We want to add a remote-controlled boxing robot to the online shop: a small humanoid fighter on two driven wheels, sold to families who buy two and let them fight on the living room floor. It drives, throws punches with both arms, and knows when its chest has been hit, with a light and a sound. Children should be able to set the arms by hand. Plan for 60,000 a year. The gamepad is already settled: 2.4 GHz, one stick for each side's speed and no punch button, so the arms have to box while it drives. I'd like at least 0.3 m/s and 1.5 punches a second from each arm on a hard floor. A 1 N tap on the chest should count.

The base has to sit in a 135 x 110 mm well in our carton insert, the whole robot can be 190 mm tall, and it should weigh no more than 320 g. It runs on one 3.7 V lithium cell. Reckon on 2.5 W in play, for 0.4 hours. The cell comes out to charge on the USB lead we already buy, which ends in a 2-way JST SM connector, and a child mustn't get at it without a tool.

Returns are what worry me. Parcels get dropped, so it has to survive 1 m falls in its carton. Children will hold an arm while it drives, or ram a wall, and it must carry on afterwards. It has to pass EN 71-1 and ASTM F963, and to take 0.45 N m of twist on a limb and a 70 N pull on the arms and wheels, for ten seconds each. Our returns desk has screwdrivers and nothing else, and should be able to swap a dead drive without breaking anything.

## Design

## What the brief asks of the machine

The gamepad sends two speeds and nothing else, so the punches must come out of the driving. Four load cases size the rest:

- pushing an opponent with slipping tyres while the arms punch
- an arm held still while its motor runs
- 70 N on an arm or a wheel rim, and 0.45 N m on a limb
- a fist that must trip the other robot's chest

## Choices that set the layout

| Question | Taken | Alternative | Why it loses |
|---|---|---|---|
| What drives the arms | A crank on each wheel shaft, with a rod up through the waist | A motor in each shoulder | Two more motors add 34 g before any gears, against a 320 g limit, and the gamepad has no punch signal for them |
| Shoulder axis | Leans 22° outward | Upright | With the arm 31° below level and the elbow at 76°, the middle of the fist's front would stay 87 mm high; the chest plate starts at 95 |
| Held arm | Slip clutch at the crank | Rigid crank | Holding an arm would also stop that wheel and stall its motor |
| Nose support | Roller | Fixed pad | Under braking, a pad drags and can trip the robot |

The base is 120 mm over the wheels and 94 mm long. The roller stands 31 mm ahead of the axle. A skid 39.6 mm behind the axle clears the floor by 0.6 mm, so the wheels keep their load and the robot rocks back less than 1° before the skid lands.

## Wheel drive

Each side has a 130-size brushed motor, giving 7,700 rpm and 2.1 mN m at stall on 3.7 V. Three compound gears and an output gear reduce it by 39/12 × (32/12)³ = 61.6. At 66% efficiency the wheel gets 85 mN m at stall and 28 mN m rated.

- **Speed:** 125 rpm free on 60 mm tyres is 0.39 m/s. Punching takes an estimated 9 mN m and rolling 2, which together cost 13% of the speed and leave 0.34 m/s.
- **Pushing:** 3.6 N of weight × 0.75 friction × 30 mm / 2 wheels = 40 mN m, plus 9 for the arm. That is 49 of the 85 available. It is above the rated 28, so long pushing warms the motors. At about 0.35 A it stays below the 0.45 A at which the controller rests a motor after a second; that limit guards against a stall, not against this heat. How hot a long push makes the motors must be measured, and the controller may have to limit its time too.
- **Rim pull:** 70 N × 27.5 mm = 1.9 N m on the acetal shaft. Where its flats begin, 7 mm across, that gives about 36 MPa, against a yield near 65. The sum leaves out the sharp corner at that step: it needs a radius, and its peak stress has to be worked out before release.

Both gearboxes are the same unit. The right one is turned half round, so one motor lies behind the axle and one ahead.

## From crank to fist

The crank's 6.5 mm throw moves a 13 mm rocker arm through 2 × asin(6.5/13) = 60°. The rocker's bar, at 10 mm, pushes a tail of 10 mm on the shoulder yoke. The arm therefore swings about 60° of the 63° between its stops. At 40° forward the middle of the fist's front has risen to about 104 mm, within the plate's 95 to 123.

The bar only pushes. A torsion spring of 0.5 mm wire brings the arm home with 3 to 10 mN m (about 0.11 mN m per degree, wound 26 to 89°). A child who pulls an arm forward just lifts it off the bar.

In the clutch, a coil spring presses six 30° teeth together, at their crest with 5.3 N (0.62 N/mm × 8.5 mm). I estimate slip at 42 mN m, but friction from 0.1 to 0.3 spreads that from 27 to 69. Punching needs 9.

Shoulder droop and elbow are set by hand and held by O-rings, 1.5 mm thick and squeezed by 0.3. The arm's weight asks about 8 mN m at the droop hinge (10 g at 20 mm and 9 g at 65 mm). The rings should hold about 30 there and 15 at the elbow; both are to be tested.

## A chest that feels a light punch

The silver plate slides 1.5 mm on two sprung posts. After a 0.4 mm gap it presses a detector switch that makes 0.4 mm later. The posts' shoulders then land on the chest board, with 1.1 of the switch's 1.6 mm travel used. Tripping takes 2 × 0.2 N from the springs and 0.3 N from the switch: 0.7 N.

A slipping clutch gives the fist (42/6.5 × 13 − 6) mN m over 95 mm, or 0.8 N. That margin is thin.

## Shells and materials at 60,000 a year

Every plastic piece is injection moulded. Shells have 1.6 mm walls in most places, and their flat outer sides have at least 1° of draft. Torso and head part front from back and the arms along their length, so pins, wires and screw bosses are reached from the open side.

| Pieces | Material | Process |
|---|---|---|
| Chassis, base cover, battery door, torso, head, arms, shoulder caps, wheels, gear cases and lids | ABS | Injection moulded |
| Chest plate | ABS | Moulded, painted silver |
| Gears, output shafts, cranks, clutch cups, rockers, roller, skid | Acetal | Injection moulded |
| Clutch rings | PA6 | Injection moulded |
| Rods, yokes | PA6-GF30 | Injection moulded |
| Tyres | TPE | Injection moulded |
| Eye insert | Polycarbonate | Injection moulded |
| Springs | Spring steel | Coiled |
| Two circuit boards | FR4 | Etched, drilled and soldered |

Bought parts are motors, cell, speaker, radio controller, motor bridges, switches, lamps, connectors, steel pins, O-rings, a brass insert and screws.

## Power and wires

A protected 14500 cell (800 mAh) lies across the rear behind a screwed door. Its JST SM connector sits in a trough beside it and lifts out on its lead. The main board lies in the nose, with the slide switch's lever reaching through the floor. On top it carries the radio controller and one motor bridge a side, since the gamepad's two speeds have to reach two motors separately. A six-wire harness climbs through a slot at the rear of the waist, clear of the rods. No wire enters the arms.

## Building it and opening it again

1. Close the gearboxes, then add clutches, cranks and rods.
2. Screw the skid to the chassis and snap in the roller. Screw on the main board and gearboxes, and plug in the leads.
3. Fit the cover upside down, so that rods and harness hang through the waist. Add the wheels, then the rockers and their shaft.
4. Snap the torso front, with its chest parts, onto the rocker shaft and screw it to the deck.
5. Lay the robot on its face. Snap in the arms, lay in the head, plug in the leads and screw on the back.
6. Fit the cell and its door.

Four screws open the back. A drive lies deeper: torso, rockers, wheels and cover come off first.

## Check against the brief

| Target | Verdict |
|---|---|
| 60,000 a year | Met: moulded, coiled or bought pieces, and two etched boards |
| Base within 135 x 110 mm | Met: 120 x 94 |
| Height 190 mm | Met: 169 |
| 320 g | **Missed:** estimated 363 g |
| 2.4 GHz gamepad, two speeds | To be tested: the main board carries a radio controller and one motor bridge a side |
| 0.3 m/s | Met by calculation at 3.7 V: 0.34 while punching; the same sum falls below 0.3 under about 3.3 V, so a nearly empty cell calls for faster gearing or an earlier cut-off, to be tested |
| 1.5 punches a second | Met by calculation at 3.7 V: 1.8 |
| Arms set by hand | Holding friction to be tested |
| 1 N tap counts, with light and sound | Met by calculation at the plate's middle, 0.7 N; taps at its edge to be tested; a lamp behind a hole in the plate and a speaker in the back are there for the signal |
| 3.7 V, 2.5 W, 0.4 h | Met on nominal capacity: 2.96 Wh / 2.5 W = 1.2 h; the draw is to be measured |
| Charging lead | JST SM, 2-way, as asked; mating half and polarity are to be checked against the lead |
| Cell behind a tool | Met: captive screw |
| Held arm, rammed wall | To be tested: the clutch's spread is wide, and its grease must be chosen to narrow it |
| 0.45 N m and 70 N, toy standards | **Missed** by estimate for 70 N on an arm: the shells yield from about 50 N; the rest is to be tested |
| 1 m drop in the carton | To be tested |
| Drive swapped with screwdrivers | Screwdrivers are enough, but it is slow; whether the snap-in seats survive being opened is to be tested |

Weak spots that stay open:

- **Reach:** the shoulders are too wide for a straight punch to the middle of a squared-up opponent. A hit is a hook, thrown by driving one wheel to turn the robot. Is that enough for you?
- **Light punches:** with a well-greased clutch at 27 mN m, the fist gives only 0.5 N, and a punch without the robot's own push may not count. Lighter chest springs or a lighter hit switch must bring the 0.7 N below that.

## Shells too weak, robot too heavy

The model that follows still has the weak shells and weighs the full 363 g, so it can't be released as it stands.

- **Shells:** round shoulder and waist I estimate yielding from about 50 N if the load lasted. Ten seconds at 70 N may be too much: thicker walls and ribs there must lift the yield above that before release, and this pull is the first test to run on them.
- **Weight:** reaching 320 g means taking out 43 g, while the shells need more plastic. Can the limit rise to what the robot weighs once they are strong enough?

design.py (build123d, millimetres) builds the pieces and their assembly, and ends with product, the parts list, where each made piece names the folder of its shop programs. Its other words: bodies: what moves as one, the first standing still; joins: how the copies of a body hold; joints: a tree, each at 0 in the pose drawn; stops: copies that meet at the end of a range; loops: pins that close a linkage; couples: gears, screws, belts and cables; followers: pushed along until they touch; rolls: how it runs on the floor; springs: their two ends; cables: drawn only; order: each copy with the way it comes from, and how far; show: about six seconds of the product at work; along: threaded on before the wire is fixed; yearly: how many are made in a year; spec: the ratings, loads, sizes and flows of such a product; drives: what moves each axis; tools: tool points with their payload. Part 1 of 3:

FILE: design.py
"""Remote-controlled boxing robot: two driven wheels, and two arms that punch as the wheels turn. The front is -y, the robot's left is +x."""

from collections import namedtuple
from functools import cache
from itertools import combinations
from math import acos, asin, atan2, copysign, cos, degrees, dist, hypot, pi, radians, sin, tan

from build123d import *


X, Y, Z = (1, 0, 0), (0, 1, 0), (0, 0, 1)
CUT = Mode.SUBTRACT
LEFT, RIGHT = SIDES = (1, -1)
FRONT, BACK = -1, 1
TOP, BOTTOM = 1, -1

# Mouldings
WALL = 1.6
DRAFT = 1.0  # on shells
RIB_DRAFT = 0.6  # on ribs, bosses and bores
LEAD_IN = 0.3  # chamfer on what is put into or onto something
SPIGOT, SEAT = 1.2, 1.4  # a boss enters its screw well, and so locates the halves; the floor under the screw's head
JAW_T, BARB, SLIT_W, SLIT_L = 1.25, 0.2, 1.2, 5.5  # seats that a pin snaps into
CLIP_GAP, CLIP_RIB, CLIP_L = 1.1, 1.3, 3  # clips that wires are pressed into

# Tapping screws and what takes them
Screw = namedtuple("Screw", "d length head high pilot clear boss well")
LARGE = Screw(2.6, 8, 4.9, 2.16, 2.08, 2.9, 5.5, 5.4)
LONG = LARGE._replace(length=12)
SMALL = Screw(2.2, 6.5, 4.2, 1.83, 1.76, 2.4, 4.4, 4.6)
FLANGE_D, FLANGE_T, FLANGE_HIGH, FLANGE_LENGTH = 7, 0.6, 2, 6  # washer-head screw 2.2 x 6
PIN_D, SEAT_PLAY, RUNNING_PLAY = 2, 0.06, 0.14  # ISO 2338 pins, and what their holes are wider at the narrowest
RING_BORE, RING_CORD, RING_SQUEEZE = 5, 1.5, 0.3  # O-ring 5 x 1.5

# Wheels; sizes along the axle count from the robot's middle
AXLE_Z, TYRE_R, RIM_R = 30, 30, 27.5
WHEEL_IN, WHEEL_OUT, RIM_FLANGE_R = 50.3, 60, 29.3
RIM_LIP_R, RIM_LIP_T = 28.2, 1.2  # the tyre lies in the groove between flange and lip
TYRE_STRETCH, TREADS, TREAD_W, TREAD_DEEP = 0.6, 100, 0.8, 0.5
HUB_IN, HUB_D, WEB_AT, SPOKES = 44.6, 13, 57, 6

# Base cover: corners (x, y, z) of its armour, on the left side
HEM_Z, DECK_Z = 11, 71
HUMP = [(22.8, -46.8, HEM_Z), (22, -45.8, 53), (21.5, -36.3, DECK_Z), (27.4, -40, HEM_Z), (26.5, -39, 53), (26.2, -32.1, 66.2),
        (22.8, 46.8, HEM_Z), (22, 45.8, 53), (21.5, 26, DECK_Z), (27.4, 40, HEM_Z), (26.5, 39, 53), (26.2, 25, 66.2)]
FENDER = [(-40, HEM_Z), (-39.3, 36), (-37.3, 48), (-31, 63.6), (-12, 66.3), (19.5, 66.3), (31, 61), (37.5, 48), (39.3, 36), (40, HEM_Z)]  # y, z
FENDER_X, FENDER_BEVEL, FENDER_WALL, ARCH_R = 56, 2.8, 1.3, 31.5
FENDER_HEM = [(27.8, HEM_Z - 1), (28, 20), (53, 29.5), (60, 33.5), (60, HEM_Z - 1)]  # x, z: the lower edge rises toward the wheel
LOUVRE_X = 16.3
LOUVRE = [(-33.5, 72), (-34.3, 68.8), (-35.6, 68.8), (-36.2, 68.2), (-36.6, 63.8), (-38, 63.8), (-38.6, 63.2), (-39, 59.9), (-40.2, 59.9), (-40.8, 59.3), (-41.1, 57.2), (-50, 56.6), (-50, 72)]  # y, z of the ribbed recess
LOUVRE_BACK = [(-31.9, 72), (-32.7, 67.6), (-39.7, 55.6), (-50, 55), (-50, 72)]
GROOVE_X, GROOVE_Y, GROOVE_TOP, RUNGS_Z, RUNG_H = 4.2, -44.4, 60, (29.5, 40.5), 1.6
WAIST_HOLE, CLIP_Y = (-14, 14, -16.5, 14), 11.6  # the harness lies in a slot at the rear, clear of the rods
LUG_X, LUG_Y, LUG_Z, LUG_W, LUG_T = 17, -19.5, 77.5, 7, 3.8  # lugs on the deck, which the torso's lower screws pass
LUGS_X = (LUG_X, 0, -LUG_X)  # the middle one holds the torso's front while it is open

# Chassis
FLOOR_Z, CHASSIS_X, CHASSIS_Y = 7, 41.4, 37.2
FLOOR_TOP = FLOOR_Z + WALL
TUB = [(CHASSIS_X, -CHASSIS_Y, 14), (CHASSIS_X, -27.5, FLOOR_Z), (CHASSIS_X, CHASSIS_Y, FLOOR_Z)]
KEEL = [(20.6, -44.4, 11), (20.6, -39, FLOOR_Z), (20.6, 44.4, FLOOR_Z)]
COVER_SCREWS, COVER_JOINT_Z = [(x, y) for x in (-14.5, 14.5) for y in (-39, 39.6)], 40
WELL_FOOT = [(-4.3, 7), (-4.3, -1.8), (-1.8, -4.3), (1.8, -4.3), (3.6, -2.5), (7, -2.5), (7, 7)]  # ties each screw well into its corner
SKID_Y, SKID_D, SKID_LIFT = 39.6, 8.4, 0.6  # the skid stands clear of the floor, so that the wheels keep their load
ROLLER_Y, ROLLER_D, ROLLER_L, ROLLER_PIN_L, ROLLER_ROOF = -31, 10, 8, 14, 10.6  # the nose rolls, so that braking can't trip the robot over it
CELL_D, CELL_L, CELL_Y = 14.5, 52, 24.7  # 14500 cell with its protection
BAY_X0, BAY_X1, BAY_W, BAY_TOP = -26, 34, 15.4, FLOOR_TOP + 15
TROUGH_W, TROUGH_TOP, DIVIDER = 8.4, FLOOR_TOP + 7.6, 1.2  # beside the cell, for its connector and the lead that this lifts out on
TROUGH_Y = CELL_Y - BAY_W / 2 - DIVIDER - TROUGH_W / 2
COUPLER_X, COUPLER_SOCKET, COUPLER_PLUG, COUPLER_IN, COUPLER_PITCH = -9, (16, 7.8, 5.8), (14, 5.5, 3.8), 6, 2.5  # JST SM, wire to wire
LEAD_NOTCH_X, LEAD_CLIPS = 27, [(27, 3), (28.5, -6)]  # the lead passes under the left gearbox, far from the cranks; staggered clips take a pull
LEAD_NOTCH_W, LEAD_NOTCH_L = 6.6, 5.2  # in the trough's roof: the lead's JST PH plug, 5.9 x 4.5, goes straight up through it
DOOR_X0, DOOR_X1, DOOR_SLIDE, DOOR_SCREW_X, TAB_Y, TAB_W = -34.5, 35.5, 2.6, -30.4, 11, 2.6
DOOR_Y, DOOR_W = CELL_Y - (DIVIDER + TROUGH_W) / 2, BAY_W + DIVIDER + TROUGH_W + 2.2
DOOR_SCREW = Screw(2.5, 8, 5, 2.1, 3.5, 2.1, 7, 3.8)  # captive M2.5: its neck runs in the door's hole, which its thread can't drop through
DOOR_NECK_D, DOOR_PITCH, DOOR_THREAD_L, NUT_Z, NUT_L = 1.8, 0.45, 3, FLOOR_TOP + 3.6, 4  # it goes into a brass insert

# Gearbox, in its own plane about the axle; the right one is the left one turned half round
MODULE, PINION_TEETH, GEAR_TEETH, OUTPUT_TEETH = 0.5, 12, 32, 39
SHIFT, BACKLASH, GEAR_FACE, GEAR_HIGH, GEAR_STEP = 0.2, 0.1, 2.3, 5.3, 2.8
TRAIN_ANGLES = (95, 50, -5, -40)  # from the axle to each pin in turn, and on to the motor
CASE_Z, LID_Z, LID_WALL = 22.6, 38.8, 1.3
CASE_SEAM = CASE_Z + WALL
GEAR_Z = CASE_SEAM + 0.8
CASE = [(-15, -5), (-6, -12), (4.5, -12), (32, 7.5), (32, 18.5), (24, 31.3), (-2, 31.3), (-15, 25)]
CASE_SCREWS, CASE_JOINT_Z = [(13.8, 4), (-10.6, 21.4)], 32.6
CASE_CLIPS, CASE_CLIP_H = [((-5.4, 19), 50), ((5, 27), 20)], 9.8  # place and slant; they lead harness and motor wires, all 1 mm, past the crank and rod
GEAR_PIN_L, PIN_BOSS_D = 14, 4.2
FOOT_U, FOOT_Z, FOOT_V, FOOT_T = 11.3, 18.7, -3, 2  # slotted feet that are screwed to the chassis
JOURNAL_D, WHEEL_JOURNAL_D, JOURNAL_PLAY, BUSH_D = 7, 9, 0.2, 10
NECK_D, NECK_END = 12.4, HUB_IN - 0.2  # the lid's neck takes the end thrust of gear and wheel
CLUTCH_STEM, WHEEL_STEM, STEM_IN, STEM_OUT = (5.8, 4.5), (8.6, 7), 12.3, 51.5  # across the round, and across the two flats that drive
MOTOR_D, MOTOR_FLATS, MOTOR_L, MOTOR_CAP, MOTOR_TABS, MOTOR_TAB_AT = 20.1, 15.1, 25, 5, 3, 6.6  # motor 130
MOTOR_BOSS, MOTOR_BOSS_H, MOTOR_SHAFT, MOTOR_SHAFT_L, SLEEVE_L = 6.1, 1.6, 2, 9, 15
KNURLS, PINION_GRIP = 10, 0.08

# Slip clutch, crank, rod and rocker
CUP_Z, CUP_T, CUP_HUB_D, CLUTCH_Z, CLUTCH_T, CLUTCH_D = 22.3, 1.1, 8.2, 15, 1.5, 15.4
SPLINES, SPLINE_R, SPLINE_ANGLE = 3, 6, 40  # the cup drives the ring at its rim, where the torque hardly hinders its sliding
DOGS, DOG_HIGH, DOG_LAND, DOG_FLANK, DOG_R = 6, 0.7, 0.4, 30, (4.1, 5.5)  # the flanks rise 30 degrees from the ring's face
Coil = namedtuple("Coil", "wire outer active free fitted")
# With 5.3 N at the dogs' crest the greased clutch slips at 42 mN m (friction 0.2 on dogs, splines, journal and screw head; 27 at 0.1, 69 at 0.3).
# Punching takes 9, and the drive stalls at 85.
CLUTCH_SPRING = Coil(0.6, 10, 2.5, 12.5, CUP_Z - CUP_T - CLUTCH_Z - CLUTCH_T)
CRANK_Z, CRANK_D, CRANK_HUB_D, CRANK_HUB_END, THROW = 10, 13, 7.5, 18.4, 6.5
ROD_Z, ROD_T, ROD_W, ROD_L, EYE_D, WRIST_D, WRIST_BORE = 6.8, 3, 3.6, 62.6, 7.8, 4.4, 4.6
ROCKER_Z, ROCKER_ARM, ROCKER_SPREAD, ROCKER_HUB_D, ROCKER_HUB_END = 94, 13, 89, 6.4, 19.6
PUSHER_R, PUSHER_D, PUSHER_END, PUSHER_RIB, ROCKER_WEB = 10, 3.8, 27.6, 4.4, 2.6
ROCKER_SHAFT_D, ROCKER_SHAFT_L = 3, 45

# Shoulder, in the yoke's own axes: outward, and up its pin
# The pin leans outward, so that a punch rises to the height of the chest plate. The shoulders are too wide for a fist to reach the middle:
# a blow is a hook, thrown by driving one wheel, which turns the robot and carries that side's fist across the opponent's chest.
DROOP_X, SHOULDER_Z, DROOP, DROOP_RANGE = 52, 116.5, 31, 20
SWING_TILT, YOKE_REACH, SWING_RANGE = 22, 12, (-19, 44)  # from stop to stop; the crank uses 60 degrees of it
SWING_PIN_D, SWING_PIN_L, SWING_PIN_TOP = 3, 40, 14.9
POST_D, POST_FOOT, POST_TOP, POST_PLAY = 6.4, -22.7, 12.55, 0.15
TAIL_R, TAIL_D, TAIL_WEB, TAIL_END = 10, 4.2, (-18.8, -15), -26
YOKE_NECK, YOKE_POCKET, YOKE_WEB = (7.5, 4.2), [(3.6, -3.6), (7.2, -2.6), (7.2, 2.6), (3.6, 3.6)], 2.6  # half its height at the post and at the hub
TRUNNION_HUB_D, RING_Y, FINGER_R, FINGER_D, FINGER_ROOT, FINGER_W = 8.6, 6.45, 10, 3.6, 5.6, 9.2
POCKET = [(30, -27.5), (10.5, -18.4), (4.6, -13.2), (-5.6, -13.2), (-5.6, 12.7), (2, 12.7), (3.2, 14.3), (4, 19), (30, 19)]  # the closed socket that the arm swings in
POCKET_WALL, STOP_RIBS, STOP_RIB_T, LOWER_SEAT_T = 1.3, (-4.6, 0, 4.6), 1.5, 3.6
RETURN_WIRE, RETURN_R, RETURN_TURNS, RETURN_PITCH, RETURN_PRELOAD, RETURN_LEGS, RETURN_Z = 0.5, 3.8, 4, 0.7, 45, (15, 11), -22.2  # 3 to 10 mN m
RETURN_RIB = (6, 7.4)

# Torso: corners of its armour, on the left side
WAIST_Z, NECK_Z, BACK_Y, WELL_X = DECK_Z + 0.1, 126, 22, 13.2
TRUNK = [(23, -27, WAIST_Z), (31, -27, 86), (33, -27, 119), (32, -24.4, 123.3), (23, 18, WAIST_Z), (31, BACK_Y, 86), (33, BACK_Y, 121), (32, 19, 123.3)]
NECK = [(17, -24, 116), (17, -23, 123), (17, -18.5, NECK_Z), (17, 15, NECK_Z), (17, 19.5, 116)]
BELLY = [(19.6, -40, 89.7), (19.3, -40, 74.5), (23.6, -35.9, 92), (23.2, -35.9, 78), (19.2, -34, WAIST_Z), (23.8, -35.2, 100.2), (24.8, -20, 78), (19.4, -20, WAIST_Z), (25, -20, 104)]
BREAST = [(WELL_X, -21.2, 130.8), (21.9, -20, 130.8), (WELL_X, -12, 132.2), (21.3, -12, 132.2), (WELL_X, -28.4, 123.7), (26.4, -31.2, 119.6),
          (23.6, -35.9, 106.5), (11.5, -37.6, 100), (6, -36.6, 95.5), (24.2, -33.5, 98.7), (28.6, -25, 119.6), (27, -25, 98.7), (6, -30, 94)]
MANTLE = [(WELL_X, 1, 135.3), (19.7, 1, 135.3), (29.5, -10, 127), (29.5, -23.5, 122.6), (WELL_X, -23.5, 122.6), (WELL_X, -23.5, 114), (29.5, -23.5, 114),
          (WELL_X, 8, 135.3), (19.7, 8, 135.3), (29.5, 8, 127), (29.5, 18, 122.6), (WELL_X, 18, 122.6), (WELL_X, 18, 114), (29.5, 18, 114)]
FLANK = [(50, -27.8, 91.3), (37, -30, 88.8), (19, -34.7, 79.8), (50, -25, 100), (19, -27.2, 104), (44.5, -15, 79.5), (38, -15, 74), (31, -15, WAIST_Z), (19, -28, WAIST_Z), (49.8, -20, 104),
         (50, 17, 91.3), (44.5, 10, 79.5), (38, 10, 74), (31, 12, WAIST_Z), (19, 15, WAIST_Z), (49.8, 17, 104), (19, 20, 86), (19, 20, 104)]
SHOULDER = [(34.4, -12.3, 134.1), (49.3, -12.3, 134.1), (32, -27.6, 123), (51.6, -27.6, 123), (53, -27.7, 119.5), (53.6, -27.9, 110), (49.8, -28.1, 101.3), (28.6, -28.1, 101.3),
            (30.5, -27.7, 119.5), (28.8, -11, 128.6), (47, -25, 97.5), (31, -25, 97.5), (26, -22, 101.3), (26, -22, 118),
            (34.4, 7, 134.1), (49.3, 7, 134.1), (32, 18.5, 123), (51.6, 18.5, 123), (53.6, 18.5, 110), (49.8, 18.5, 101.3), (26, 18.5, 101.3), (28.8, 6, 128.6), (26, 18.5, 118), (47, 15, 97.5), (31, 15, 97.5)]
FIN = [(x, y, z) for xs, ys, z in (((36.3, 45.6), (-9, 2), 138.3), ((34.8, 48.6), (-12.6, 6), 133.2), ((34.8, 48.6), (-12.6, 6), 127)) for x in xs for y in ys]
HOOD = [(x, s * y, z) for x, y, z in ((45, 4, 136.6), (49.8, 4, 134.7), (50.4, 5, 132.6), (45, 5.6, 132.6)) for s in SIDES]  # over the arm's drum
SHOULDER_GROOVE, SHOULDER_GROOVE_Y = [(30.8, 120.4), (36.6, 120.4), (38.2, 118.6), (45.4, 118.6), (47, 120.4), (55, 120.4)], -27  # x, z
GRILLE_X, GRILLE_Z, GRILLE_Y, GRILLE_PITCH, GRILLE_BARS, GRILLE_BAR = 17.2, 75.3, -39.3, 2.15, 4, 1.2
DIMPLE, DIMPLE_R = (0, -42, 95.3), 4.6
ARM_WINDOW_X = 46.5
ARM_WINDOW = {FRONT: [(-30, 90), (-30, 100), (-26, 100.2), (-26.2, 122.4), (-12.4, 132.6), (-10.5, 134), (1, 134.4), (1, 90)], BACK: [(-1, 134.4), (5, 134), (7, 132.2), (15.6, 124), (15.4, 90), (-1, 90)]}  # y, z
UPPER_SCREW, UPPER_JOINT_Y = (24.6, 117.2), -10
SEAM_TABS, SEAM_TAB_L = [(40, 47, 81.4, 82.6), (26.4, 27.6, WAIST_Z, LUG_Z), (16.4, 17.6, 130, 136)], 2.4  # x and z of the back's ribs that reach into the front
SPEAKER_Z, SPEAKER_Y, SOUND_HOLE, SOUND_PITCH = 104, BACK_Y - WALL - 1, 2.3, 3.5
SPEAKER_D, SPEAKER_H, SPEAKER_RIM, SPEAKER_RIM_H, SPEAKER_TRAY, SPEAKER_FLOOR, SPEAKER_CUP = 28, 5, 2, 0.6, 2.6, 22, 13.5

# Chest plate and what lies behind it
PLATE = [(10, -23.7, 123.2), (11.8, -26.1, 118.9), (6.2, -35.3, 114.5), (5, -39.5, 95), (10.7, -32.4, 100.8), (6.6, -37, 95.6)]
PLATE_OUTLINE = [(10, 123.2), (11.8, 118.9), (10.7, 100.8), (6.6, 95.6), (5, 95)]
LAMP_Z, LAMP_TIP_Y, LAMP_L = 111, -34.5, 5.2  # the lamp lies behind the face of the plate when that is pushed in
PLATE_Y, FRAME_Y, PLATE_TRAVEL = -21.5, -25, 1.5  # its rear edge, the frame that its ears bear on
GUIDE_X, GUIDE_Z, GUIDE_D = 6.4, 112, 2
CHEST_BOARD_Y, CHEST_BOARD_Z, CHEST_BOARD, CHEST_SCREW_X, BOARD_T = -19.5, 110, (42, 21), 17, 1.2
CHEST_SPRING = Coil(0.25, 3.9, 9, 8.5, 7)  # with the switch, 0.7 N score a hit; a fist at mid stroke gives 0.8 N, and more further out
HIT_Z, HIT_W, HIT_BODY, HIT_H, HIT_PLUNGER_D, HIT_TRAVEL = 103.6, 6, 3.5, 5.3, 2.4, 1.6  # a detector switch, which makes after 0.4 of its travel
HIT_GAP = 0.4  # the plate stands off the plunger, and lands on the board before the switch bottoms
CHEST_SOCKETS_Z, CHEST_SOCKETS = 117, {"speaker": (-15.5, 2), "harness": (0, 6), "eyes": (15.5, 2)}  # x, ways; on the back of the board

# Head
HEAD_Z, HEAD_R, HEAD_X, BROW_Z, CHIN_Z = 144.5, 18.6, 13.4, 138.5, NECK_Z + 0.2
CREST, CREST_R = [(3.7, -16, 162.5), (5, -14.5, 154), (3, -17.3, 170), (3, 18, 170), (3.7, 16, 159), (5, 13, 152), (5.2, 0, 152)], 24.1
MASK = [(5.2, -18.8, 140.4), (9.7, -17, 138), (12.9, -11, 140), (12.2, -9, 131), (7, -19.2, 131.8), (11, -9, CHIN_Z), (7, -16, CHIN_Z), (10.5, -9, 146), (5, -15, 146),
        (12.6, 6, 140), (11, 6, CHIN_Z), (7, 12, CHIN_Z), (9, 13, 140), (8, 12, 146)]
NOSE = [(0.8, -20.8, 140.5), (5, -18.9, 141), (4.2, -19.4, 131), (0.8, -21, 131), (1.4, -18.2, 150.6), (2.4, -17.4, 150.4)]
CHIN = [(7, -20.7, 131.6), (6.9, -19.3, CHIN_Z + 0.1), (8.6, -17, 131.6), (8.4, -16, CHIN_Z + 0.1)]
MOUTH = [(1.2, -21.5, 138), (3.7, -22, 129.7), (3.7, -20, CHIN_Z + 0.2), (2.2, -18, 139), (4.6, -18, 129)]
EAR_FIN = [(x, y * s, z) for y, z, xs in ((2, 160.6, (11.6, 15)), (6.5, 146, (12.2, 15.2)), (4, 138.3, (12, 14.5))) for x in xs for s in SIDES]
EAR_D, EAR_X, EAR_Z = 9.6, 16.5, 145
EYE = [(5.5, 143.7), (10.9, 143.5), (10.9, 140.8), (9.3, 139.9), (5.3, 141.7)]  # x, z
BROW, BROW_DEEP = [(4.9, 144.4), (14, 144.4), (14, 140.2), (9.3, 139.2), (5.3, 141)], 0.4  # x, z: the eyes lie in a recess under the helmet's edge
EYE_FACE = [(4, -17.6), (12, -13.8), (12, -10), (4, -10)]  # x, y
INSERT_Y, INSERT_T, INSERT_PEG, EYE_LAMP_Z = -11.4, 1.4, (5.6, 146.6), 143.4
HEAD_SCREW_Z, THROAT, THROAT_FLANGE = 153, 6, 8.5

# Arms, each link along its own x, with z along the elbow's pin
UPPER_ARM, ELBOW_PIN_L = 46, 22
ELBOW, ELBOW_RANGE = {LEFT: 76, RIGHT: 48}, (25, 85)  # bent as set, and from stop to stop
DRUM_R, DRUM_Y, DRUM_BEVEL = 12.5, 9.5, 3.2
DRUM_DISC_R, DRUM_STEP = 6.4, 0.6
DRUM_SLOT = {TOP: -6.4, BOTTOM: -2.8}  # where the way for the yoke ends
SADDLE = [(-5.6, 4.6, 10), (-5.4, 4, 12.7), (-2.7, 4, 13.2), (-2.6, 4.6, 10)]
COLLAR = [(0, 7.6, 9.6), (0, 5.4, 11.7), (13, 7.6, 9.6), (13, 5.4, 11.7), (14.6, 6.6, 8.4)]
BICEPS = [(8, 7, 7.4), (8, 5.6, 8.6), (37.5, 7, 7.4), (37.5, 5.6, 8.6)]
PAD = [(15.8, 4, 8.8), (17, 3.2, 10.6), (32, 3.2, 10.6), (34, 4, 8.8)]
STUD = [(31.4, 6.4, 6), (32.4, 8, 4.8), (35.4, 8, 4.8), (36.4, 6.4, 6)]
KNUCKLE_R, KNUCKLE_Z, KNUCKLE_NECK = 6.4, 8.6, 4.5
CAP_Z, CAP_PEGS_X, CAP_PEG_D = 11.7, (2.6, 8.4), 2.2
CAP = [(-2.4, 4.6, CAP_Z), (-1.6, 4.4, 14), (0.8, 3.2, 15.4), (9.5, 3.2, 15.4), (12, 4.4, 14), (12, 4.6, CAP_Z)]
SLEEVE = [(0, 8.8, 8.9), (0, 5.6, 12.2), (22.4, 8.2, 8.2), (22.4, 5, 11.5)]
STRAP = [(9.5, 8.1, 10.4), (9.5, 5.6, 12.6), (12.5, 8.1, 10.4), (12.5, 5.6, 12.6)]
WRIST = [(18, 7.2, 7.2), (18, 4.4, 10.3), (30, 7.2, 7.2), (30, 4.4, 10.3)]
THUMB = [(24.4, -6.8, 10.6), (26, -8, 11.8), (40.2, -8, 11.8), (41.2, -6.8, 11.8), (41.2, -0.2, 11.8), (41.2, 1, 10.2), (26, -0.2, 11.8), (24.4, 4, 6.4), (37, 4, 6.4)]
HAND = [(24.4, 7.2, 10.6), (26, 8.3, 11.9), (44, 8.3, 11.9), (46.6, 8.3, 9.6), (47.4, 7.4, 9.6), (42.6, 2.6, 11.9), (26, 2.6, 11.9), (36, -1, 7.2), (24.4, -1, 7.2)]  # a groove parts it from the thumb
GUARD = [(20.5, 4.4, 11), (23, 3.6, 13.2), (33, 3.6, 13.2), (35, 4.4, 11)]
FORK_R, FORK_IN, FORK_Z, FORK_DISH = 8.2, KNUCKLE_Z + 0.2, {TOP: 12.7, BOTTOM: 13.8}, 12.3
UPPER_ARM_SCREWS, FOREARM_SCREWS = (16.8, 30.5), (15, 33)  # from below
ELBOW_LUG_R, ELBOW_LUG_HIGH, ELBOW_LUG_ANGLE = 3.2, 2.2, 50  # a lug of the lower ear runs in a notch of the knuckle

# Main board
MAIN_BOARD, MAIN_BOARD_Y, MAIN_BOARD_Z, MAIN_SCREW_X = (74, 18), -24.5, 16.8, 33
SWITCH_AT, SWITCH, SWITCH_LEVER, SWITCH_TRAVEL, SWITCH_PITCH = (-21, -21), (12.7, 6.9, 8), (4, 3, 4), 4, 4.7
PLUG_PITCH, SOCKET_W, SOCKET_H, SOCKET_OFF, SOCKET_PINS, PLUG_H = 2, 4.5, 6, 0.55, 3.4, 8  # JST PH: the body stands off the line of its pins
SOCKETS = {"left motor": (25.6, -19.3, 2), "right motor": (13, -30, 2), "cell": (21, -30, 2), "harness": (14.4, -19.3, 6)}  # x, y, ways
AERIAL_AT, AERIAL_L, WIRE_HOLE, BOARD_POST_X = (-22.5, -29.8), 31, 0.8, 9.5
RADIO_AT, BRIDGES_AT = (-12, -28.5), [(0, -20), (0, -29)]  # on top of the board; fuse, regulator, shunts and other small parts aren't drawn
CHIP_PITCH, CHIP_W, CHIP_SPAN, CHIP_H = 1.27, 3.9, 6, 1.6  # small-outline cases


# ---------------------------------------------------------------- drawing aids


def scaled(way, k):
    return tuple(k * v for v in way)


def dot(a, b):
    return sum(u * v for u, v in zip(a, b))


def cross(a, b):
    return a[1] * b[2] - a[2] * b[1], a[2] * b[0] - a[0] * b[2], a[0] * b[1] - a[1] * b[0]


def step(a, way, k=1.0):
    return tuple(u + k * v for u, v in zip(a, way))


def flip(corners, axis=0, sign=-1):
    return [tuple(sign * v if i == axis else v for i, v in enumerate(p)) for p in corners]


def both(corners, axis=0):
    return [*corners, *flip(corners, axis)]


def facets(corners):
    """The planes (normal, distance) that wrap the corners, the largest first."""
    found = []
    for a, b, c in combinations(corners, 3):
        n = cross(step(b, a, -1), step(c, a, -1))
        if (size := hypot(*n)) > 1e-6:
            for normal in (scaled(n, 1 / size), scaled(n, -1 / size)):
                if all(dot(normal, p) <= dot(normal, a) + 1e-6 for p in corners):
                    found.append((-round(size, 4), normal, dot(normal, a)))
    return [plane[1:] for plane in sorted(found)]


@cache
def armour_planes(corners, pull, seam):
    """The facets of a block as a mould leaves them: each leans in from the seam by the draft or more, and those that nearly agree are one."""
    rim = sorted({step(p, pull, seam - dot(p, pull)) for p in corners})
    faces = [(n, d) for n, d in facets([*rim, *{p for p in corners if dot(p, pull) > seam}]) if dot(n, pull) > sin(radians(DRAFT))]
    planes = []
    for n, d in faces:
        if all(dot(n, m) < cos(radians(6)) for m, _ in planes):
            planes.append((n, d))
    for a, b in combinations(rim, 2):
        n = cross(step(b, a, -1), pull)
        for out in (scaled(n, 1 / hypot(*n)), scaled(n, -1 / hypot(*n))):
            if all(dot(out, p) <= dot(out, a) + 1e-6 for p in rim):
                leaning = step(scaled(out, cos(radians(DRAFT))), pull, sin(radians(DRAFT)))
                planes.append((leaning, dot(leaning, a)))
    return planes


def armour(corners, pull, wall=0.0, seam=0.0, past=None):
    """A faceted block from the seam outward along pull. With wall, the room inside it, which runs on past the seam."""
    planes = [(n, d - wall) for n, d in armour_planes(tuple(corners), pull, seam)]
    planes.append((scaled(pull, -1), (bool(wall) if past is None else past) - seam))
    points = []
    for (a, p), (b, q), (c, r) in combinations(planes, 3):
        if abs(det := dot(a, cross(b, c))) > 1e-9:
            point = scaled(step(step(scaled(cross(b, c), p), cross(c, a), q), cross(a, b), r), 1 / det)
            if all(dot(n, point) <= d + 1e-7 for n, d in planes) and all(dist(point, o) > 1e-5 for o in points):
                points.append(point)
    with BuildPart() as block:
        ConvexPolyhedron(points)
    return block.part


def grown(outline, by):
    """A polygon with each side moved outward."""
    turn = 1 if sum(a[0] * b[1] - a[1] * b[0] for a, b in zip(outline, [*outline[1:], outline[0]])) > 0 else -1
    normals = [(turn * (b[1] - a[1]) / dist(a, b), turn * (a[0] - b[0]) / dist(a, b)) for a, b in zip(outline, [*outline[1:], outline[0]])]
    return [step(p, step(m, n), by / (1 + dot(m, n))) for p, m, n in zip(outline, [normals[-1], *normals], normals)]


def rect(u0, u1, v0, v1):
    return [(u0, v0), (u1, v0), (u1, v1), (u0, v1)]


def prism(axis, outline, start, end, draft=RIB_DRAFT):
    """An outline at start, drawn along the axis to end; it widens on the way by the draft. The outline lies in the other two axes, in the order x, y, z."""
    k = axis.index(1)
    ends = ((outline, start), (grown(outline, abs(end - start) * tan(radians(draft))), end))
    wires = [Wire.make_polygon([(*p[:k], at, *p[k:]) for p in points]) for points, at in ends]
    return Solid.make_loft(wires, ruled=True) if draft else Solid.extrude(Face(wires[0]), scaled(axis, end - start))


def peg(axis, centre, d, start, end, draft=RIB_DRAFT):
    """A round boss, pin or bore that is d across at start and widens toward end by the draft."""
    k, length = axis.index(1), abs(end - start)
    base = Plane((*centre[:k], start, *centre[k:]), z_dir=scaled(axis, end - start))
    return Solid.make_cone(d / 2, d / 2 + length * tan(radians(draft)), length, base) if draft else Solid.make_cylinder(d / 2, length, base)


def stripe(line, width):
    return [*[(u, v + width / 2) for u, v in line], *[(u, v - width / 2) for u, v in reversed(line)]]


def polar(r, angle, about=(0, 0)):
    return about[0] + r * cos(radians(angle)), about[1] + r * sin(radians(angle))


def drafted(sketch, start, end, draft=RIB_DRAFT):
    """A sketch drawn along z from start, narrowing toward end by the draft."""
    return Solid.extrude_taper(sketch.face().moved(Pos(0, 0, start)), (0, 0, end - start), draft)


def flatted(d, flats, start, end, draft=RIB_DRAFT):
    """A round with two flats, along z."""
    return peg(Z, (0, 0), d, start, end, draft) & prism(Z, rect(-flats / 2, flats / 2, -d, d), start, end, draft)


def sector(inner, outer, angle, start, end):
    """Part of a ring about z, which spans the angle about x and widens toward end by the draft."""
    wedge = prism(Z, [(0, 0), polar(3 * outer, -angle / 2), polar(3 * outer, angle / 2)], start, end)
    return (wedge & peg(Z, (0, 0), 2 * outer, start, end)) - peg(Z, (0, 0), 2 * inner, start, end, -RIB_DRAFT)


def rims(part, *points):
    """The loops of edges, each round a flat face or a hole in one, that pass nearest to the points."""
    loops = [loop for face in part.faces().filter_by(GeomType.PLANE) for loop in face.wires()]
    return [edge for at in points for edge in min(loops, key=lambda loop: loop.distance_to(at)).edges()]


def boss(axis, at, screw, tip, root):
    return peg(axis, at, screw.boss, tip, root)


def pilot(axis, at, screw, tip, floor):
    return peg(axis, at, screw.pilot + 0.06, tip, floor, -RIB_DRAFT)


def waisted(axis, at, d, start, middle, end):
    """A bore that two core pins form: d across where they meet, and wider toward both mouths."""
    return [peg(axis, at, d, middle, start), peg(axis, at, d, middle, end)]


def well(axis, at, screw, tip, root):
    return peg(axis, at, screw.well + 2.8, tip, root)


def well_bore(axis, at, screw, joint, mouth):
    """The hole that the screw's head goes down, to its seat above the joint."""
    return peg(axis, at, screw.well, joint + SEAT * (1 if mouth > joint else -1), mouth)


def well_floor(axis, at, screw, joint, way):
    """The screw's hole, and the recess that takes the boss; way points from the boss to the well."""
    return [peg(axis, at, screw.clear, joint - way, joint + way * 2 * SEAT, 0), peg(axis, at, screw.boss + 0.2, joint, joint - way * (SPIGOT + 2), 3)]


def jaws(d, start, end):
    """Two jaws that reach past a pin along z, toward y. Each has a lead-in, and a barb that is left when the pin's seat is cut."""
    r = (d + SEAT_PLAY) / 2
    jaw = [(r - BARB, 0), (r - BARB, 0.75 * r), (r + 0.2, r + 0.7), (r + JAW_T, r + 0.7), (r + JAW_T, 0)]
    return [prism(Z, flip(jaw, 0, s), start, end, 0) for s in SIDES]


def jaw_slit(start, end):
    """Lets the jaws spread."""
    return prism(Y, rect(-SLIT_W / 2, SLIT_W / 2, start, end), -SLIT_L, 0)


def jaw_pockets(d, start, end):
    """In the other half: they back the jaws, and leave a tongue that bears on the pin."""
    r = (d + SEAT_PLAY) / 2
    return [prism(Z, flip(rect(r - BARB - 0.1, r + JAW_T + 0.1, -1, r + 0.9), 0, s), start - 0.1, end + 0.1, 0) for s in SIDES]


def wire_clip(high):
    """Two ribs that stand on z = 0; wires that run along x are pressed in between their barbs."""
    gap, back = CLIP_GAP / 2, CLIP_GAP / 2 + CLIP_RIB
    rib = [(gap, -0.2), (gap + 0.08, high - 1), (gap + 0.08 - BARB, high - 0.6), (gap + 0.3, high), (back - 0.1, high), (back, -0.2)]
    ends = prism(Z, rect(-CLIP_L / 2, CLIP_L / 2, -3, 3), high + 1, -1)
    return [prism(X, flip(rib, 0, s), -CLIP_L, CLIP_L, 0) & ends for s in SIDES]


# ---------------------------------------------------------------- places that follow from the sizes


def gear_train(turn=0.0):
    """Centre and turn of the output gear, the three compound gears and the pinion, so that their teeth mesh."""
    places, teeth = [((0, 0), turn)], OUTPUT_TEETH
    for angle in TRAIN_ANGLES:
        centre, turn = places[-1]
        places.append((polar(MODULE * (teeth + PINION_TEETH) / 2, angle, centre), angle + 180 + 180 / PINION_TEETH - (turn - angle) * teeth / PINION_TEETH))
        teeth = GEAR_TEETH
    return places


TRAIN = gear_train()
GEAR_PINS = [(centre, GEAR_Z + (2 - k) * GEAR_STEP) for k, (centre, _) in enumerate(TRAIN[1:4])]  # each with the underside of its gear
MOTOR_AT = TRAIN[4][0]
OUTPUT_Z = GEAR_Z + 3 * GEAR_STEP
GEARS_TOP = OUTPUT_Z + GEAR_FACE + 0.2
RATIO = OUTPUT_TEETH / PINION_TEETH * (GEAR_TEETH / PINION_TEETH) ** 3

ROCKER_PLATE_Z = ROD_Z + ROD_T + 0.2
SWING_AT = polar(YOKE_REACH, 180 - SWING_TILT, (DROOP_X, SHOULDER_Z))  # x, z
TAIL_X = SWING_AT[0] - TAIL_R / cos(radians(SWING_TILT)) - (SWING_AT[1] - ROCKER_Z - PUSHER_R) * tan(radians(SWING_TILT))  # where the rocker's bar meets the tail
PUSHER_GAP = (TAIL_D + PUSHER_D) / 2 - (TAIL_X - ROCKER_PLATE_Z - ROD_T) * tan(radians(RIB_DRAFT))
ROCKER_LEAN = -degrees(asin(PUSHER_GAP / PUSHER_R))  # from upright toward the back, with the arm square to the body
WRIST_AT = polar(ROCKER_ARM, 90 - ROCKER_LEAN + ROCKER_SPREAD, (0, ROCKER_Z - AXLE_Z))  # y, z about the axle
CRANK_ANGLE = degrees(atan2(WRIST_AT[1], WRIST_AT[0]) + acos((THROW**2 + hypot(*WRIST_AT) ** 2 - ROD_L**2) / (2 * THROW * hypot(*WRIST_AT))))
CRANK_AT = polar(THROW, CRANK_ANGLE)
ROD_ANGLE = degrees(atan2(WRIST_AT[1] - CRANK_AT[1], WRIST_AT[0] - CRANK_AT[0]))
RETURN_BEND = 360 * RETURN_TURNS + degrees(asin((RETURN_R + (TAIL_D + RETURN_WIRE) / 2) / TAIL_R))
FINGER_TIP = polar(FINGER_R, SWING_TILT - DROOP, (YOKE_REACH, 0))
ELBOW_MIDDLE = sum(ELBOW_RANGE) / 2
SWING_PIN_FOOT = SWING_PIN_TOP - SWING_PIN_L
ROLLER_AXLE = Location(Plane((0, ROLLER_Y, ROLLER_D / 2), x_dir=scaled(Y, -1), z_dir=X))  # its y points down
ROCKER_AXLE = Location(Plane((0, 0, ROCKER_Z), x_dir=scaled(Z, -1), z_dir=X))  # its y points back


def post_at(side):
    """The axis that an arm swings about."""
    return Pos(side * SWING_AT[0], 0, SWING_AT[1]) * Rot(0, side * SWING_TILT, 0)


# ---------------------------------------------------------------- base


@cache
def cover_body(wall=0.0):
    edge = [(FENDER_X - FENDER_BEVEL, y, z) for y, z in FENDER] + [(FENDER_X, y, z) for y, z in grown(FENDER, -0.8 * FENDER_BEVEL)[1:-1]]
    with BuildPart() as body:
        add([armour(both(HUMP), Z, wall, HEM_Z), armour(both(edge), Z, min(wall, FENDER_WALL), HEM_Z)])
        half = LOUVRE_X + wall
        add(prism(Z, rect(-half, half, -51, -30), 54, 73, DRAFT) & prism(X, LOUVRE_BACK if wall else LOUVRE, -20, 20, 0), mode=CUT)
    return body.part


@cache
def cover_skin():
    with BuildPart() as skin:
        add(cover_body())
        for x in LUGS_X:  # lugs for the torso
            add(prism(Z, rect(x - LUG_W / 2, x + LUG_W / 2, LUG_Y - LUG_T / 2 + 0.05, LUG_Y + LUG_T / 2 - 0.05), LUG_Z + 4, DECK_Z - 1))
    return skin.part


def nose_groove():
    """The groove down the nose, less its two rungs."""
    with BuildPart() as groove:
        add(prism(Y, rect(-GROOVE_X, GROOVE_X, HEM_Z - 1, GROOVE_TOP), GROOVE_Y, -50, 12))
        add([prism(Y, rect(-7, 7, z - RUNG_H / 2, z + RUNG_H / 2), -45.9, -43, 10) for z in RUNGS_Z], mode=CUT)
    return groove.part


def lug_holes():
    return [peg(Y, (x, LUG_Z), LONG.clear, LUG_Y + LUG_T / 2 + 0.2, LUG_Y - LUG_T, 0) for x in LUGS_X]


def make_base_cover():
    x0, x1, front, rear = WAIST_HOLE
    clip = [(5, rear), (5, CLIP_Y - 2.2), (3.2, CLIP_Y - 2.2), (3.2, CLIP_Y + 0.6), (-3.2, CLIP_Y + 0.6), (-3.2, CLIP_Y - 0.6), (2.2, CLIP_Y - 0.6), (2.2, CLIP_Y - 2.2), (-5, CLIP_Y - 2.2), (-5, rear)]
    with BuildPart() as room:
        add(cover_body(WALL))
        add(prism(Z, rect(-GROOVE_X - WALL - 0.4, GROOVE_X + WALL + 0.4, -50, GROOVE_Y + WALL - 0.2), HEM_Z - 2, GROOVE_TOP), mode=CUT)
        add([boss(Z, at, LARGE, COVER_JOINT_Z, DECK_Z) for at in COVER_SCREWS], mode=CUT)
        for s in SIDES:
            add(prism(Z, flip(rect(CHASSIS_X - 1.2, CHASSIS_X - 0.1, -45, 45), 0, s), AXLE_Z + 0.1, DECK_Z), mode=CUT)  # wall of the wheel well
            add(prism(Z, flip(rect(LUG_X - LUG_W / 2 - 4, CHASSIS_X - 1, LUG_Y - 0.6, LUG_Y + 0.6), 0, s), 62, DECK_Z), mode=CUT)  # backs the lug
            end = CASE_Z - MOTOR_L - 0.25
            add(prism(Z, [scaled(p, s) for p in rect(end - 9, end, MOTOR_AT[0] + 4, MOTOR_AT[0] + 5.2)], AXLE_Z + MOTOR_AT[1] - 3, DECK_Z), mode=CUT)  # keeps the motor in its sleeve
    with BuildPart() as cover:
        add(cover_skin())
        add(room.part, mode=CUT)
        add(nose_groove(), mode=CUT)
        for s in SIDES:
            add(prism(Y, flip(FENDER_HEM, 0, s), -50, 50, 0), mode=CUT)
            add(peg(X, (0, AXLE_Z), 2 * ARCH_R, s * 48, s * 60, 0), mode=CUT)
            add(peg(X, (0, AXLE_Z), NECK_D + 0.2, s * 38, s * 43, 0), mode=CUT)
        add(prism(Z, [(x0, rear), (x0, front), (x1, front), (x1, rear), *clip], DECK_Z, DECK_Z - 3, 3), mode=CUT)
        add(lug_holes(), mode=CUT)
        add([pilot(Z, at, LARGE, COVER_JOINT_Z, 54) for at in COVER_SCREWS], mode=CUT)
    return cover.part


def bay(wall=0.0):
    """The cell's bay, the connector's trough and the door's recess; with wall, what stands round them."""
    cell = prism(Z, grown(rect(BAY_X0, BAY_X1, CELL_Y - BAY_W / 2, CELL_Y + BAY_W / 2), wall - 0.1), BAY_TOP + wall, FLOOR_Z - 1)
    trough = prism(Z, grown(rect(BAY_X0 + 0.3, BAY_X1 - 0.3, TROUGH_Y - TROUGH_W / 2, CELL_Y), wall), TROUGH_TOP + wall, FLOOR_Z - 1)
    door = prism(Z, grown(rect(DOOR_X0 - DOOR_SLIDE, DOOR_X1, DOOR_Y - DOOR_W / 2, DOOR_Y + DOOR_W / 2), wall + 0.2), FLOOR_TOP + wall, FLOOR_Z - 1, 0)
    return [cell, trough, door]


def roller_well(wall=0.0):
    """The room of the roller, and that of its lugs."""
    halves = ((ROLLER_L / 2 + 0.2, ROLLER_D / 2 + 0.5), (ROLLER_PIN_L / 2 + 2.7, PIN_D / 2 + JAW_T + 1.4))
    return [prism(Z, grown(rect(-x, x, ROLLER_Y - y, ROLLER_Y + y), wall), ROLLER_ROOF + wall, 0) for x, y in halves]


@cache
def chassis_body(wall=0.0):
    with BuildPart() as body:
        add([armour(both(corners), scaled(Z, -1), wall, -AXLE_Z) for corners in (TUB, KEEL)])
        add(prism(Z, grown(rect(-7, 7, -50, GROOVE_Y + WALL + 0.7), wall), AXLE_Z + 2, 0), mode=CUT)  # clears the nose's groove
    return body.part


def door_tabs(start, end, middle, play=0.0):
    """The outlines of the two tabs, which pass the cell and the lead."""
    return [rect(start, end, middle + s * TAB_Y - TAB_W / 2 - play, middle + s * TAB_Y + TAB_W / 2 + play) for s in SIDES]


def door_screw_way(wall=0.0):
    """The loosened screw slides with the door in this slot, under the insert."""
    half = DOOR_SCREW.well / 2
    return prism(Z, grown(rect(DOOR_SCREW_X - DOOR_SLIDE - half, DOOR_SCREW_X + half, DOOR_Y - half, DOOR_Y + half), wall), NUT_Z + wall, FLOOR_Z)


def roller_lugs():
    """They hang from the well's roof, either side of the roller; its pin snaps in from below."""
    start, end, half = ROLLER_L / 2 + 0.3, ROLLER_PIN_L / 2 + 0.1, (PIN_D + SEAT_PLAY) / 2 + JAW_T
    with BuildPart() as lugs:
        for s in SIDES:
            add(prism(Y, rect(-half, half, s * start, s * (end + 1.2)), 0, ROLLER_D / 2 - ROLLER_ROOF - 0.5))
            add(jaws(PIN_D, s * start, s * end))
        add([peg(Z, (0, 0), PIN_D + SEAT_PLAY, -end, end, 0), jaw_slit(-end - 2, end + 2)], mode=CUT)
    return ROLLER_AXLE * lugs.part


def chassis_hollows():
    """All that opens to the underside."""
    ends = (COUPLER_X + COUPLER_IN - COUPLER_PLUG[0] - 0.2, COUPLER_X + COUPLER_SOCKET[0] + 0.2)
    with BuildPart() as hollows:
        add([*bay(), *roller_well(), door_screw_way()])
        add(prism(Z, rect(BAY_X1 - CELL_L - 1.8, BAY_X1 - CELL_L - 0.5, CELL_Y - 9, CELL_Y + 9), BAY_TOP - 4.5, BAY_TOP + 1), mode=CUT)  # the cell's end stop
        add(prism(Z, rect(ends[0] + 1, ends[1], TROUGH_Y + TROUGH_W / 2 + 0.1, CELL_Y - BAY_W / 2 + 0.05), FLOOR_TOP + 0.3, TROUGH_TOP + 1), mode=CUT)  # parts cell and connector
        for x, s in zip(ends, (-1, 1)):  # the connector's end stops; the wires pass between them
            add([prism(Z, rect(x, x + s * 1.2, TROUGH_Y + k * 2.2, TROUGH_Y + k * 4.8), FLOOR_TOP + 2, TROUGH_TOP + 1) for k in (-1, 1)[: 1 + (s > 0)]], mode=CUT)
        add([prism(Z, way, FLOOR_Z, FLOOR_TOP + WALL + 0.2, 0) for way in door_tabs(BAY_X1 - 1, DOOR_X1 + 0.2, DOOR_Y, 0.2)])
        add(peg(Z, (DOOR_SCREW_X, DOOR_Y), DOOR_SCREW.pilot, NUT_Z, NUT_Z + NUT_L + 1, -RIB_DRAFT))
        add([well_bore(Z, at, LARGE, COVER_JOINT_Z, 0) for at in COVER_SCREWS])
    return hollows.part

def make_chassis():
    with BuildPart() as room:
        add(chassis_body(WALL))
        add([*bay(WALL), *roller_well(WALL), door_screw_way(WALL)], mode=CUT)
        add([prism(Z, [(x + copysign(1, x) * u, y + copysign(1, y) * v) for u, v in WELL_FOOT], AXLE_Z + 1, 0) for x, y in COVER_SCREWS], mode=CUT)
        add([boss(Z, (s * FOOT_Z, u), LARGE, AXLE_Z + FOOT_V, 0) for s in SIDES for u in (-FOOT_U, FOOT_U)], mode=CUT)
        add([boss(Z, (s * MAIN_SCREW_X, MAIN_BOARD_Y), SMALL, MAIN_BOARD_Z, 0) for s in SIDES], mode=CUT)
        add(peg(Z, (BOARD_POST_X, MAIN_BOARD_Y), 2.4, MAIN_BOARD_Z, 0), mode=CUT)  # bears the board where the plugs go in
        add(peg(Z, (DOOR_SCREW_X, DOOR_Y), DOOR_SCREW.boss, NUT_Z + NUT_L + 1 + WALL, 0), mode=CUT)
        half, front = LEAD_NOTCH_W / 2, TROUGH_Y - TROUGH_W / 2
        add(prism(Z, rect(LEAD_NOTCH_X - half, LEAD_NOTCH_X + half, front - WALL - 1, front + LEAD_NOTCH_L), FLOOR_TOP + WALL, AXLE_Z))  # the lead's plug passes here
    with BuildPart() as chassis:
        add(chassis_body())
        add(room.part, mode=CUT)
        add([well(Z, at, LARGE, COVER_JOINT_Z + SPIGOT, AXLE_Z) for at in COVER_SCREWS])
        add(chassis_hollows(), mode=CUT)
        add(roller_lugs())
        add([Pos(*at, FLOOR_TOP) * Rot(0, 0, 90) * rib for at in LEAD_CLIPS for rib in wire_clip(TROUGH_TOP + WALL - FLOOR_TOP)])
        add([prism(Z, pocket, FLOOR_TOP - 0.15, BAY_TOP, 0) for pocket in door_tabs(DOOR_X1 + 0.2, DOOR_X1 + 3.2, DOOR_Y, 0.2)], mode=CUT)
        for at in COVER_SCREWS:
            add(well_floor(Z, at, LARGE, COVER_JOINT_Z, -1), mode=CUT)
        for s in SIDES:
            add(peg(X, (0, AXLE_Z), NECK_D + 0.1, s * 38, s * 43, 0), mode=CUT)
            add([pilot(Z, (s * FOOT_Z, u), LARGE, AXLE_Z + FOOT_V, floor) for u, floor in ((-FOOT_U, FLOOR_TOP), (FOOT_U, TROUGH_TOP + WALL))], mode=CUT)
            add(pilot(Z, (s * MAIN_SCREW_X, MAIN_BOARD_Y), SMALL, MAIN_BOARD_Z, FLOOR_TOP), mode=CUT)
        with Locations((0, SKID_Y, FLOOR_TOP)):
            Cylinder(SMALL.clear / 2, 5, mode=CUT)
        with Locations((*SWITCH_AT, FLOOR_TOP)):
            Box(SWITCH_LEVER[0] + SWITCH_TRAVEL + 1, SWITCH_LEVER[1] + 1, 4, mode=CUT)
    return chassis.part


def make_battery_door():
    with BuildPart() as door:
        with BuildSketch(Plane.XY.offset(FLOOR_Z)):
            with Locations(((DOOR_X0 + DOOR_X1) / 2, 0)):
                RectangleRounded(DOOR_X1 - DOOR_X0, DOOR_W, 1)
            with Locations((DOOR_SCREW_X, 0)):
                Circle(DOOR_SCREW.clear / 2, mode=CUT)
        extrude(amount=WALL)
        add([prism(Z, tab, FLOOR_TOP, FLOOR_TOP + WALL, -DRAFT) for tab in door_tabs(BAY_X1 - 1.5, DOOR_X1 + DOOR_SLIDE - 0.2, 0)])
        chamfer(rims(door, (DOOR_SCREW_X, 0, FLOOR_Z)), LEAD_IN)
    return door.part


def make_skid():
    with BuildPart() as skid:
        with Locations((0, 0, SKID_D / 2)):
            Sphere(SKID_D / 2, arc_size2=0, align=(Align.CENTER, Align.CENTER, Align.MAX))
        add(peg(Z, (0, 0), SKID_D, SKID_D / 2, FLOOR_Z - SKID_LIFT, 2))
        add(pilot(Z, (0, 0), SMALL, FLOOR_Z - SKID_LIFT, 0.9), mode=CUT)
    return skid.part


def make_roller():
    """Crowned, so that it slides sideways when the robot turns on the spot."""
    with BuildPart() as roller:
        Sphere(ROLLER_D / 2)
        Box(ROLLER_D, ROLLER_D, ROLLER_L, mode=Mode.INTERSECT)
        add(waisted(Z, (0, 0), PIN_D + RUNNING_PLAY, -ROLLER_L / 2, 0, ROLLER_L / 2), mode=CUT)
        chamfer(rims(roller, *[(0, 0, s * ROLLER_L / 2) for s in SIDES]), LEAD_IN)
    return roller.part


def stem(size, by, start, end, draft):
    """An end of the output shaft, with its flats across y."""
    return flatted(size[0] + by, size[1] + by, start, end, draft).rotate(Axis.Z, 90)


def wheel_recess():
    """The dish of the wheel's face, and the well of its screw."""
    return [peg(Z, (0, 0), 2 * RIM_R - 6, WEB_AT + WALL, WHEEL_OUT + 1, 35), peg(Z, (0, 0), HUB_D - 2 * WALL, STEM_OUT + WALL, WHEEL_OUT, RIB_DRAFT)]


def make_wheel():
    with BuildPart() as room:
        add(peg(Z, (0, 0), 2 * (RIM_R - WALL) - 0.3, WEB_AT, WHEEL_IN - 2 * RIM_LIP_T, DRAFT))
        spoke = prism(Z, rect(HUB_D / 2 - 1, RIM_R, -0.5, 0.5), WHEEL_IN + 0.2, WEB_AT + 1)
        with PolarLocations(0, SPOKES):
            add(spoke, mode=CUT)
    with BuildPart() as wheel:
        add(peg(Z, (0, 0), 2 * RIM_R, WHEEL_OUT - WALL, WHEEL_IN, 0))
        add(peg(Z, (0, 0), 2 * RIM_FLANGE_R, WHEEL_OUT - WALL, WHEEL_OUT, -15))
        add(peg(Z, (0, 0), 2 * RIM_LIP_R, WHEEL_IN, WHEEL_IN - RIM_LIP_T, -30))
        add(room.part, mode=CUT)
        add(peg(Z, (0, 0), HUB_D, HUB_IN, WEB_AT + 0.5))
        add(wheel_recess(), mode=CUT)
        add(stem(WHEEL_STEM, -0.05, STEM_OUT, HUB_IN - 1, RIB_DRAFT), mode=CUT)
        add(peg(Z, (0, 0), SMALL.clear, HUB_IN, WHEEL_OUT, 0), mode=CUT)
        chamfer(rims(wheel, (WHEEL_STEM[0] / 2, 0, HUB_IN)), LEAD_IN)
    return wheel.part


def make_tyre():
    with BuildPart() as tyre:
        with BuildSketch(Plane.XY.offset(WHEEL_IN)):
            Circle(TYRE_R)
            Circle(RIM_R - TYRE_STRETCH, mode=CUT)
            with PolarLocations(TYRE_R, TREADS, start_angle=180 / TREADS):
                Rectangle(2 * TREAD_DEEP, TREAD_W, mode=CUT)
        extrude(amount=WHEEL_OUT - WALL - WHEEL_IN)
    return tyre.part


# ---------------------------------------------------------------- gearbox and punch linkage; z runs outward along the axle


@cache
def toothed(teeth):
    """An involute gear's outline, with a tooth on its x axis. Pinions are shifted out, and wheels in."""
    shift, pitch, pressure = SHIFT if teeth == PINION_TEETH else -SHIFT, MODULE * teeth / 2, radians(20)
    base, root, tip = pitch * cos(pressure), pitch + MODULE * (shift - 1.25), pitch + MODULE * (shift + 0.95)
    thick = MODULE * (pi / 2 + 2 * shift * tan(pressure)) - BACKLASH / 2
    half = lambda r: degrees(thick / 2 / pitch + tan(pressure) - pressure - tan(lean := acos(min(base / r, 1))) + lean)
    foot = max(base, root + 0.05)
    flank = (foot, foot + 0.4 * (tip - foot), tip)
    gap = (half(foot), 360 / teeth - half(foot))
    with BuildLine() as tooth:
        for s in (-1, 1):
            ThreePointArc(*[polar(r, s * half(r)) for r in flank])
        Line(polar(tip, -half(tip)), polar(tip, half(tip)))
        Polyline(polar(foot, gap[0]), polar(root, gap[0]), polar(root, gap[1]), polar(foot, gap[1]))
    return Face(Wire([edge.rotate(Axis.Z, 360 * k / teeth) for k in range(teeth) for edge in tooth.edges()]))


def make_pinion():
    with BuildPart() as pinion:
        extrude(toothed(PINION_TEETH), GEAR_STEP, dir=Z)
        Cylinder((MOTOR_SHAFT - PINION_GRIP) / 2, 3 * GEAR_STEP, mode=CUT)
        chamfer(rims(pinion, (0, 1, 0)), LEAD_IN)
    return pinion.part


def make_compound_gear():
    with BuildPart() as gear:
        extrude(toothed(GEAR_TEETH), GEAR_FACE, dir=Z)
        extrude(toothed(PINION_TEETH), GEAR_HIGH, dir=Z)
        Cylinder((PIN_D + RUNNING_PLAY) / 2, 3 * GEAR_HIGH, mode=CUT)
        chamfer(rims(gear, (0, 1, 0)), LEAD_IN)
    return gear.part


def output_bores():
    """The pilots of the clutch's and the wheel's screw, which meet half-way."""
    return [peg(Z, (0, 0), SMALL.pilot + 0.12, end, (STEM_IN + STEM_OUT) / 2, -RIB_DRAFT) for end in (STEM_IN, STEM_OUT)]


def make_output_gear():
    with BuildPart() as gear:
        add(Solid.extrude(toothed(OUTPUT_TEETH).moved(Pos(0, 0, OUTPUT_Z)), (0, 0, GEARS_TOP - OUTPUT_Z)))
        add(peg(Z, (0, 0), JOURNAL_D, GEAR_Z, OUTPUT_Z))
        add(peg(Z, (0, 0), JOURNAL_D, CUP_Z, GEAR_Z, 0))
        add(peg(Z, (0, 0), WHEEL_JOURNAL_D + 0.05, GEARS_TOP, HUB_IN, -RIB_DRAFT))
        add([stem(CLUTCH_STEM, 0, CUP_Z, STEM_IN, -RIB_DRAFT), stem(WHEEL_STEM, 0, HUB_IN, STEM_OUT, -RIB_DRAFT)])
        add(output_bores(), mode=CUT)
        chamfer(rims(gear, (CLUTCH_STEM[0] / 2, 0, STEM_IN), (WHEEL_STEM[0] / 2, 0, STEM_OUT)), LEAD_IN)
    return gear.part


def case_outline(inset=0.0):
    with BuildSketch() as outline:
        Polygon(*grown(CASE, -inset), align=None)
        fillet(outline.vertices(), 5 - inset)
    return outline.sketch


def motor_outline(by, start, end, draft):
    return flatted(MOTOR_D + 2 * by, MOTOR_FLATS + 2 * by, start, end, draft).moved(Pos(*MOTOR_AT))


def gear_pin_seats():
    return [peg(Z, centre, PIN_D + SEAT_PLAY, CASE_Z + 0.9, under) for centre, under in GEAR_PINS]


def make_gear_case():
    with BuildPart() as case:
        add(drafted(case_outline(), CASE_SEAM, CASE_Z, DRAFT))
        add(motor_outline(1.7, CASE_SEAM, CASE_Z - SLEEVE_L, -RIB_DRAFT))
        add(motor_outline(0.05, CASE_Z, CASE_Z - SLEEVE_L - 1, RIB_DRAFT), mode=CUT)
        add([peg(Z, centre, PIN_BOSS_D, under - 0.1, CASE_SEAM) for centre, under in GEAR_PINS])
        add(peg(Z, (0, 0), BUSH_D, GEAR_Z - 0.1, CASE_SEAM))
        add([Pos(*at, CASE_Z) * Rot(0, 0, slant) * Rot(180, 0, 0) * rib for at, slant in CASE_CLIPS for rib in wire_clip(CASE_CLIP_H)])
        add([boss(Z, at, SMALL, CASE_JOINT_Z, CASE_SEAM) for at in CASE_SCREWS])
        for u in (-FOOT_U, FOOT_U):
            add(prism(Z, rect(u - 3.3, u + 3.3, FOOT_V, FOOT_V + FOOT_T), FOOT_Z, CASE_Z))
            add(prism(Z, rect(u - 3.3, u + 3.3, FOOT_V, FOOT_V + FOOT_T), FOOT_Z, FOOT_Z - 2.8, -RIB_DRAFT))
            add([peg(Y, (u, FOOT_Z), LARGE.clear, FOOT_V - 1, FOOT_V + 3, 0), prism(Z, rect(u - LARGE.clear / 2, u + LARGE.clear / 2, FOOT_V - 1, FOOT_V + 3), FOOT_Z, FOOT_Z - 4, 3)], mode=CUT)
        add(gear_pin_seats(), mode=CUT)
        add([pilot(Z, at, SMALL, CASE_JOINT_Z, CASE_SEAM) for at in CASE_SCREWS], mode=CUT)
        add([peg(Z, (0, 0), JOURNAL_D + JOURNAL_PLAY, CASE_Z, GEAR_Z, 0), peg(Z, MOTOR_AT, MOTOR_BOSS + 0.1, CASE_Z - 1, GEAR_Z, 0)], mode=CUT)
        mouths = [(0, JOURNAL_D / 2, GEAR_Z), (*step(MOTOR_AT, (0, MOTOR_D / 2)), CASE_Z - SLEEVE_L), *[(*centre, under) for centre, under in GEAR_PINS]]
        chamfer(rims(case, *mouths), LEAD_IN)
    return case.part


def gear_lid_skin():
    with BuildPart() as skin:
        add(drafted(case_outline(), CASE_SEAM, LID_Z, DRAFT))
        add(peg(Z, (0, 0), NECK_D, LID_Z, NECK_END, -RIB_DRAFT))
        add([well_bore(Z, at, SMALL, CASE_JOINT_Z, LID_Z + 1) for at in CASE_SCREWS], mode=CUT)
    return skin.part
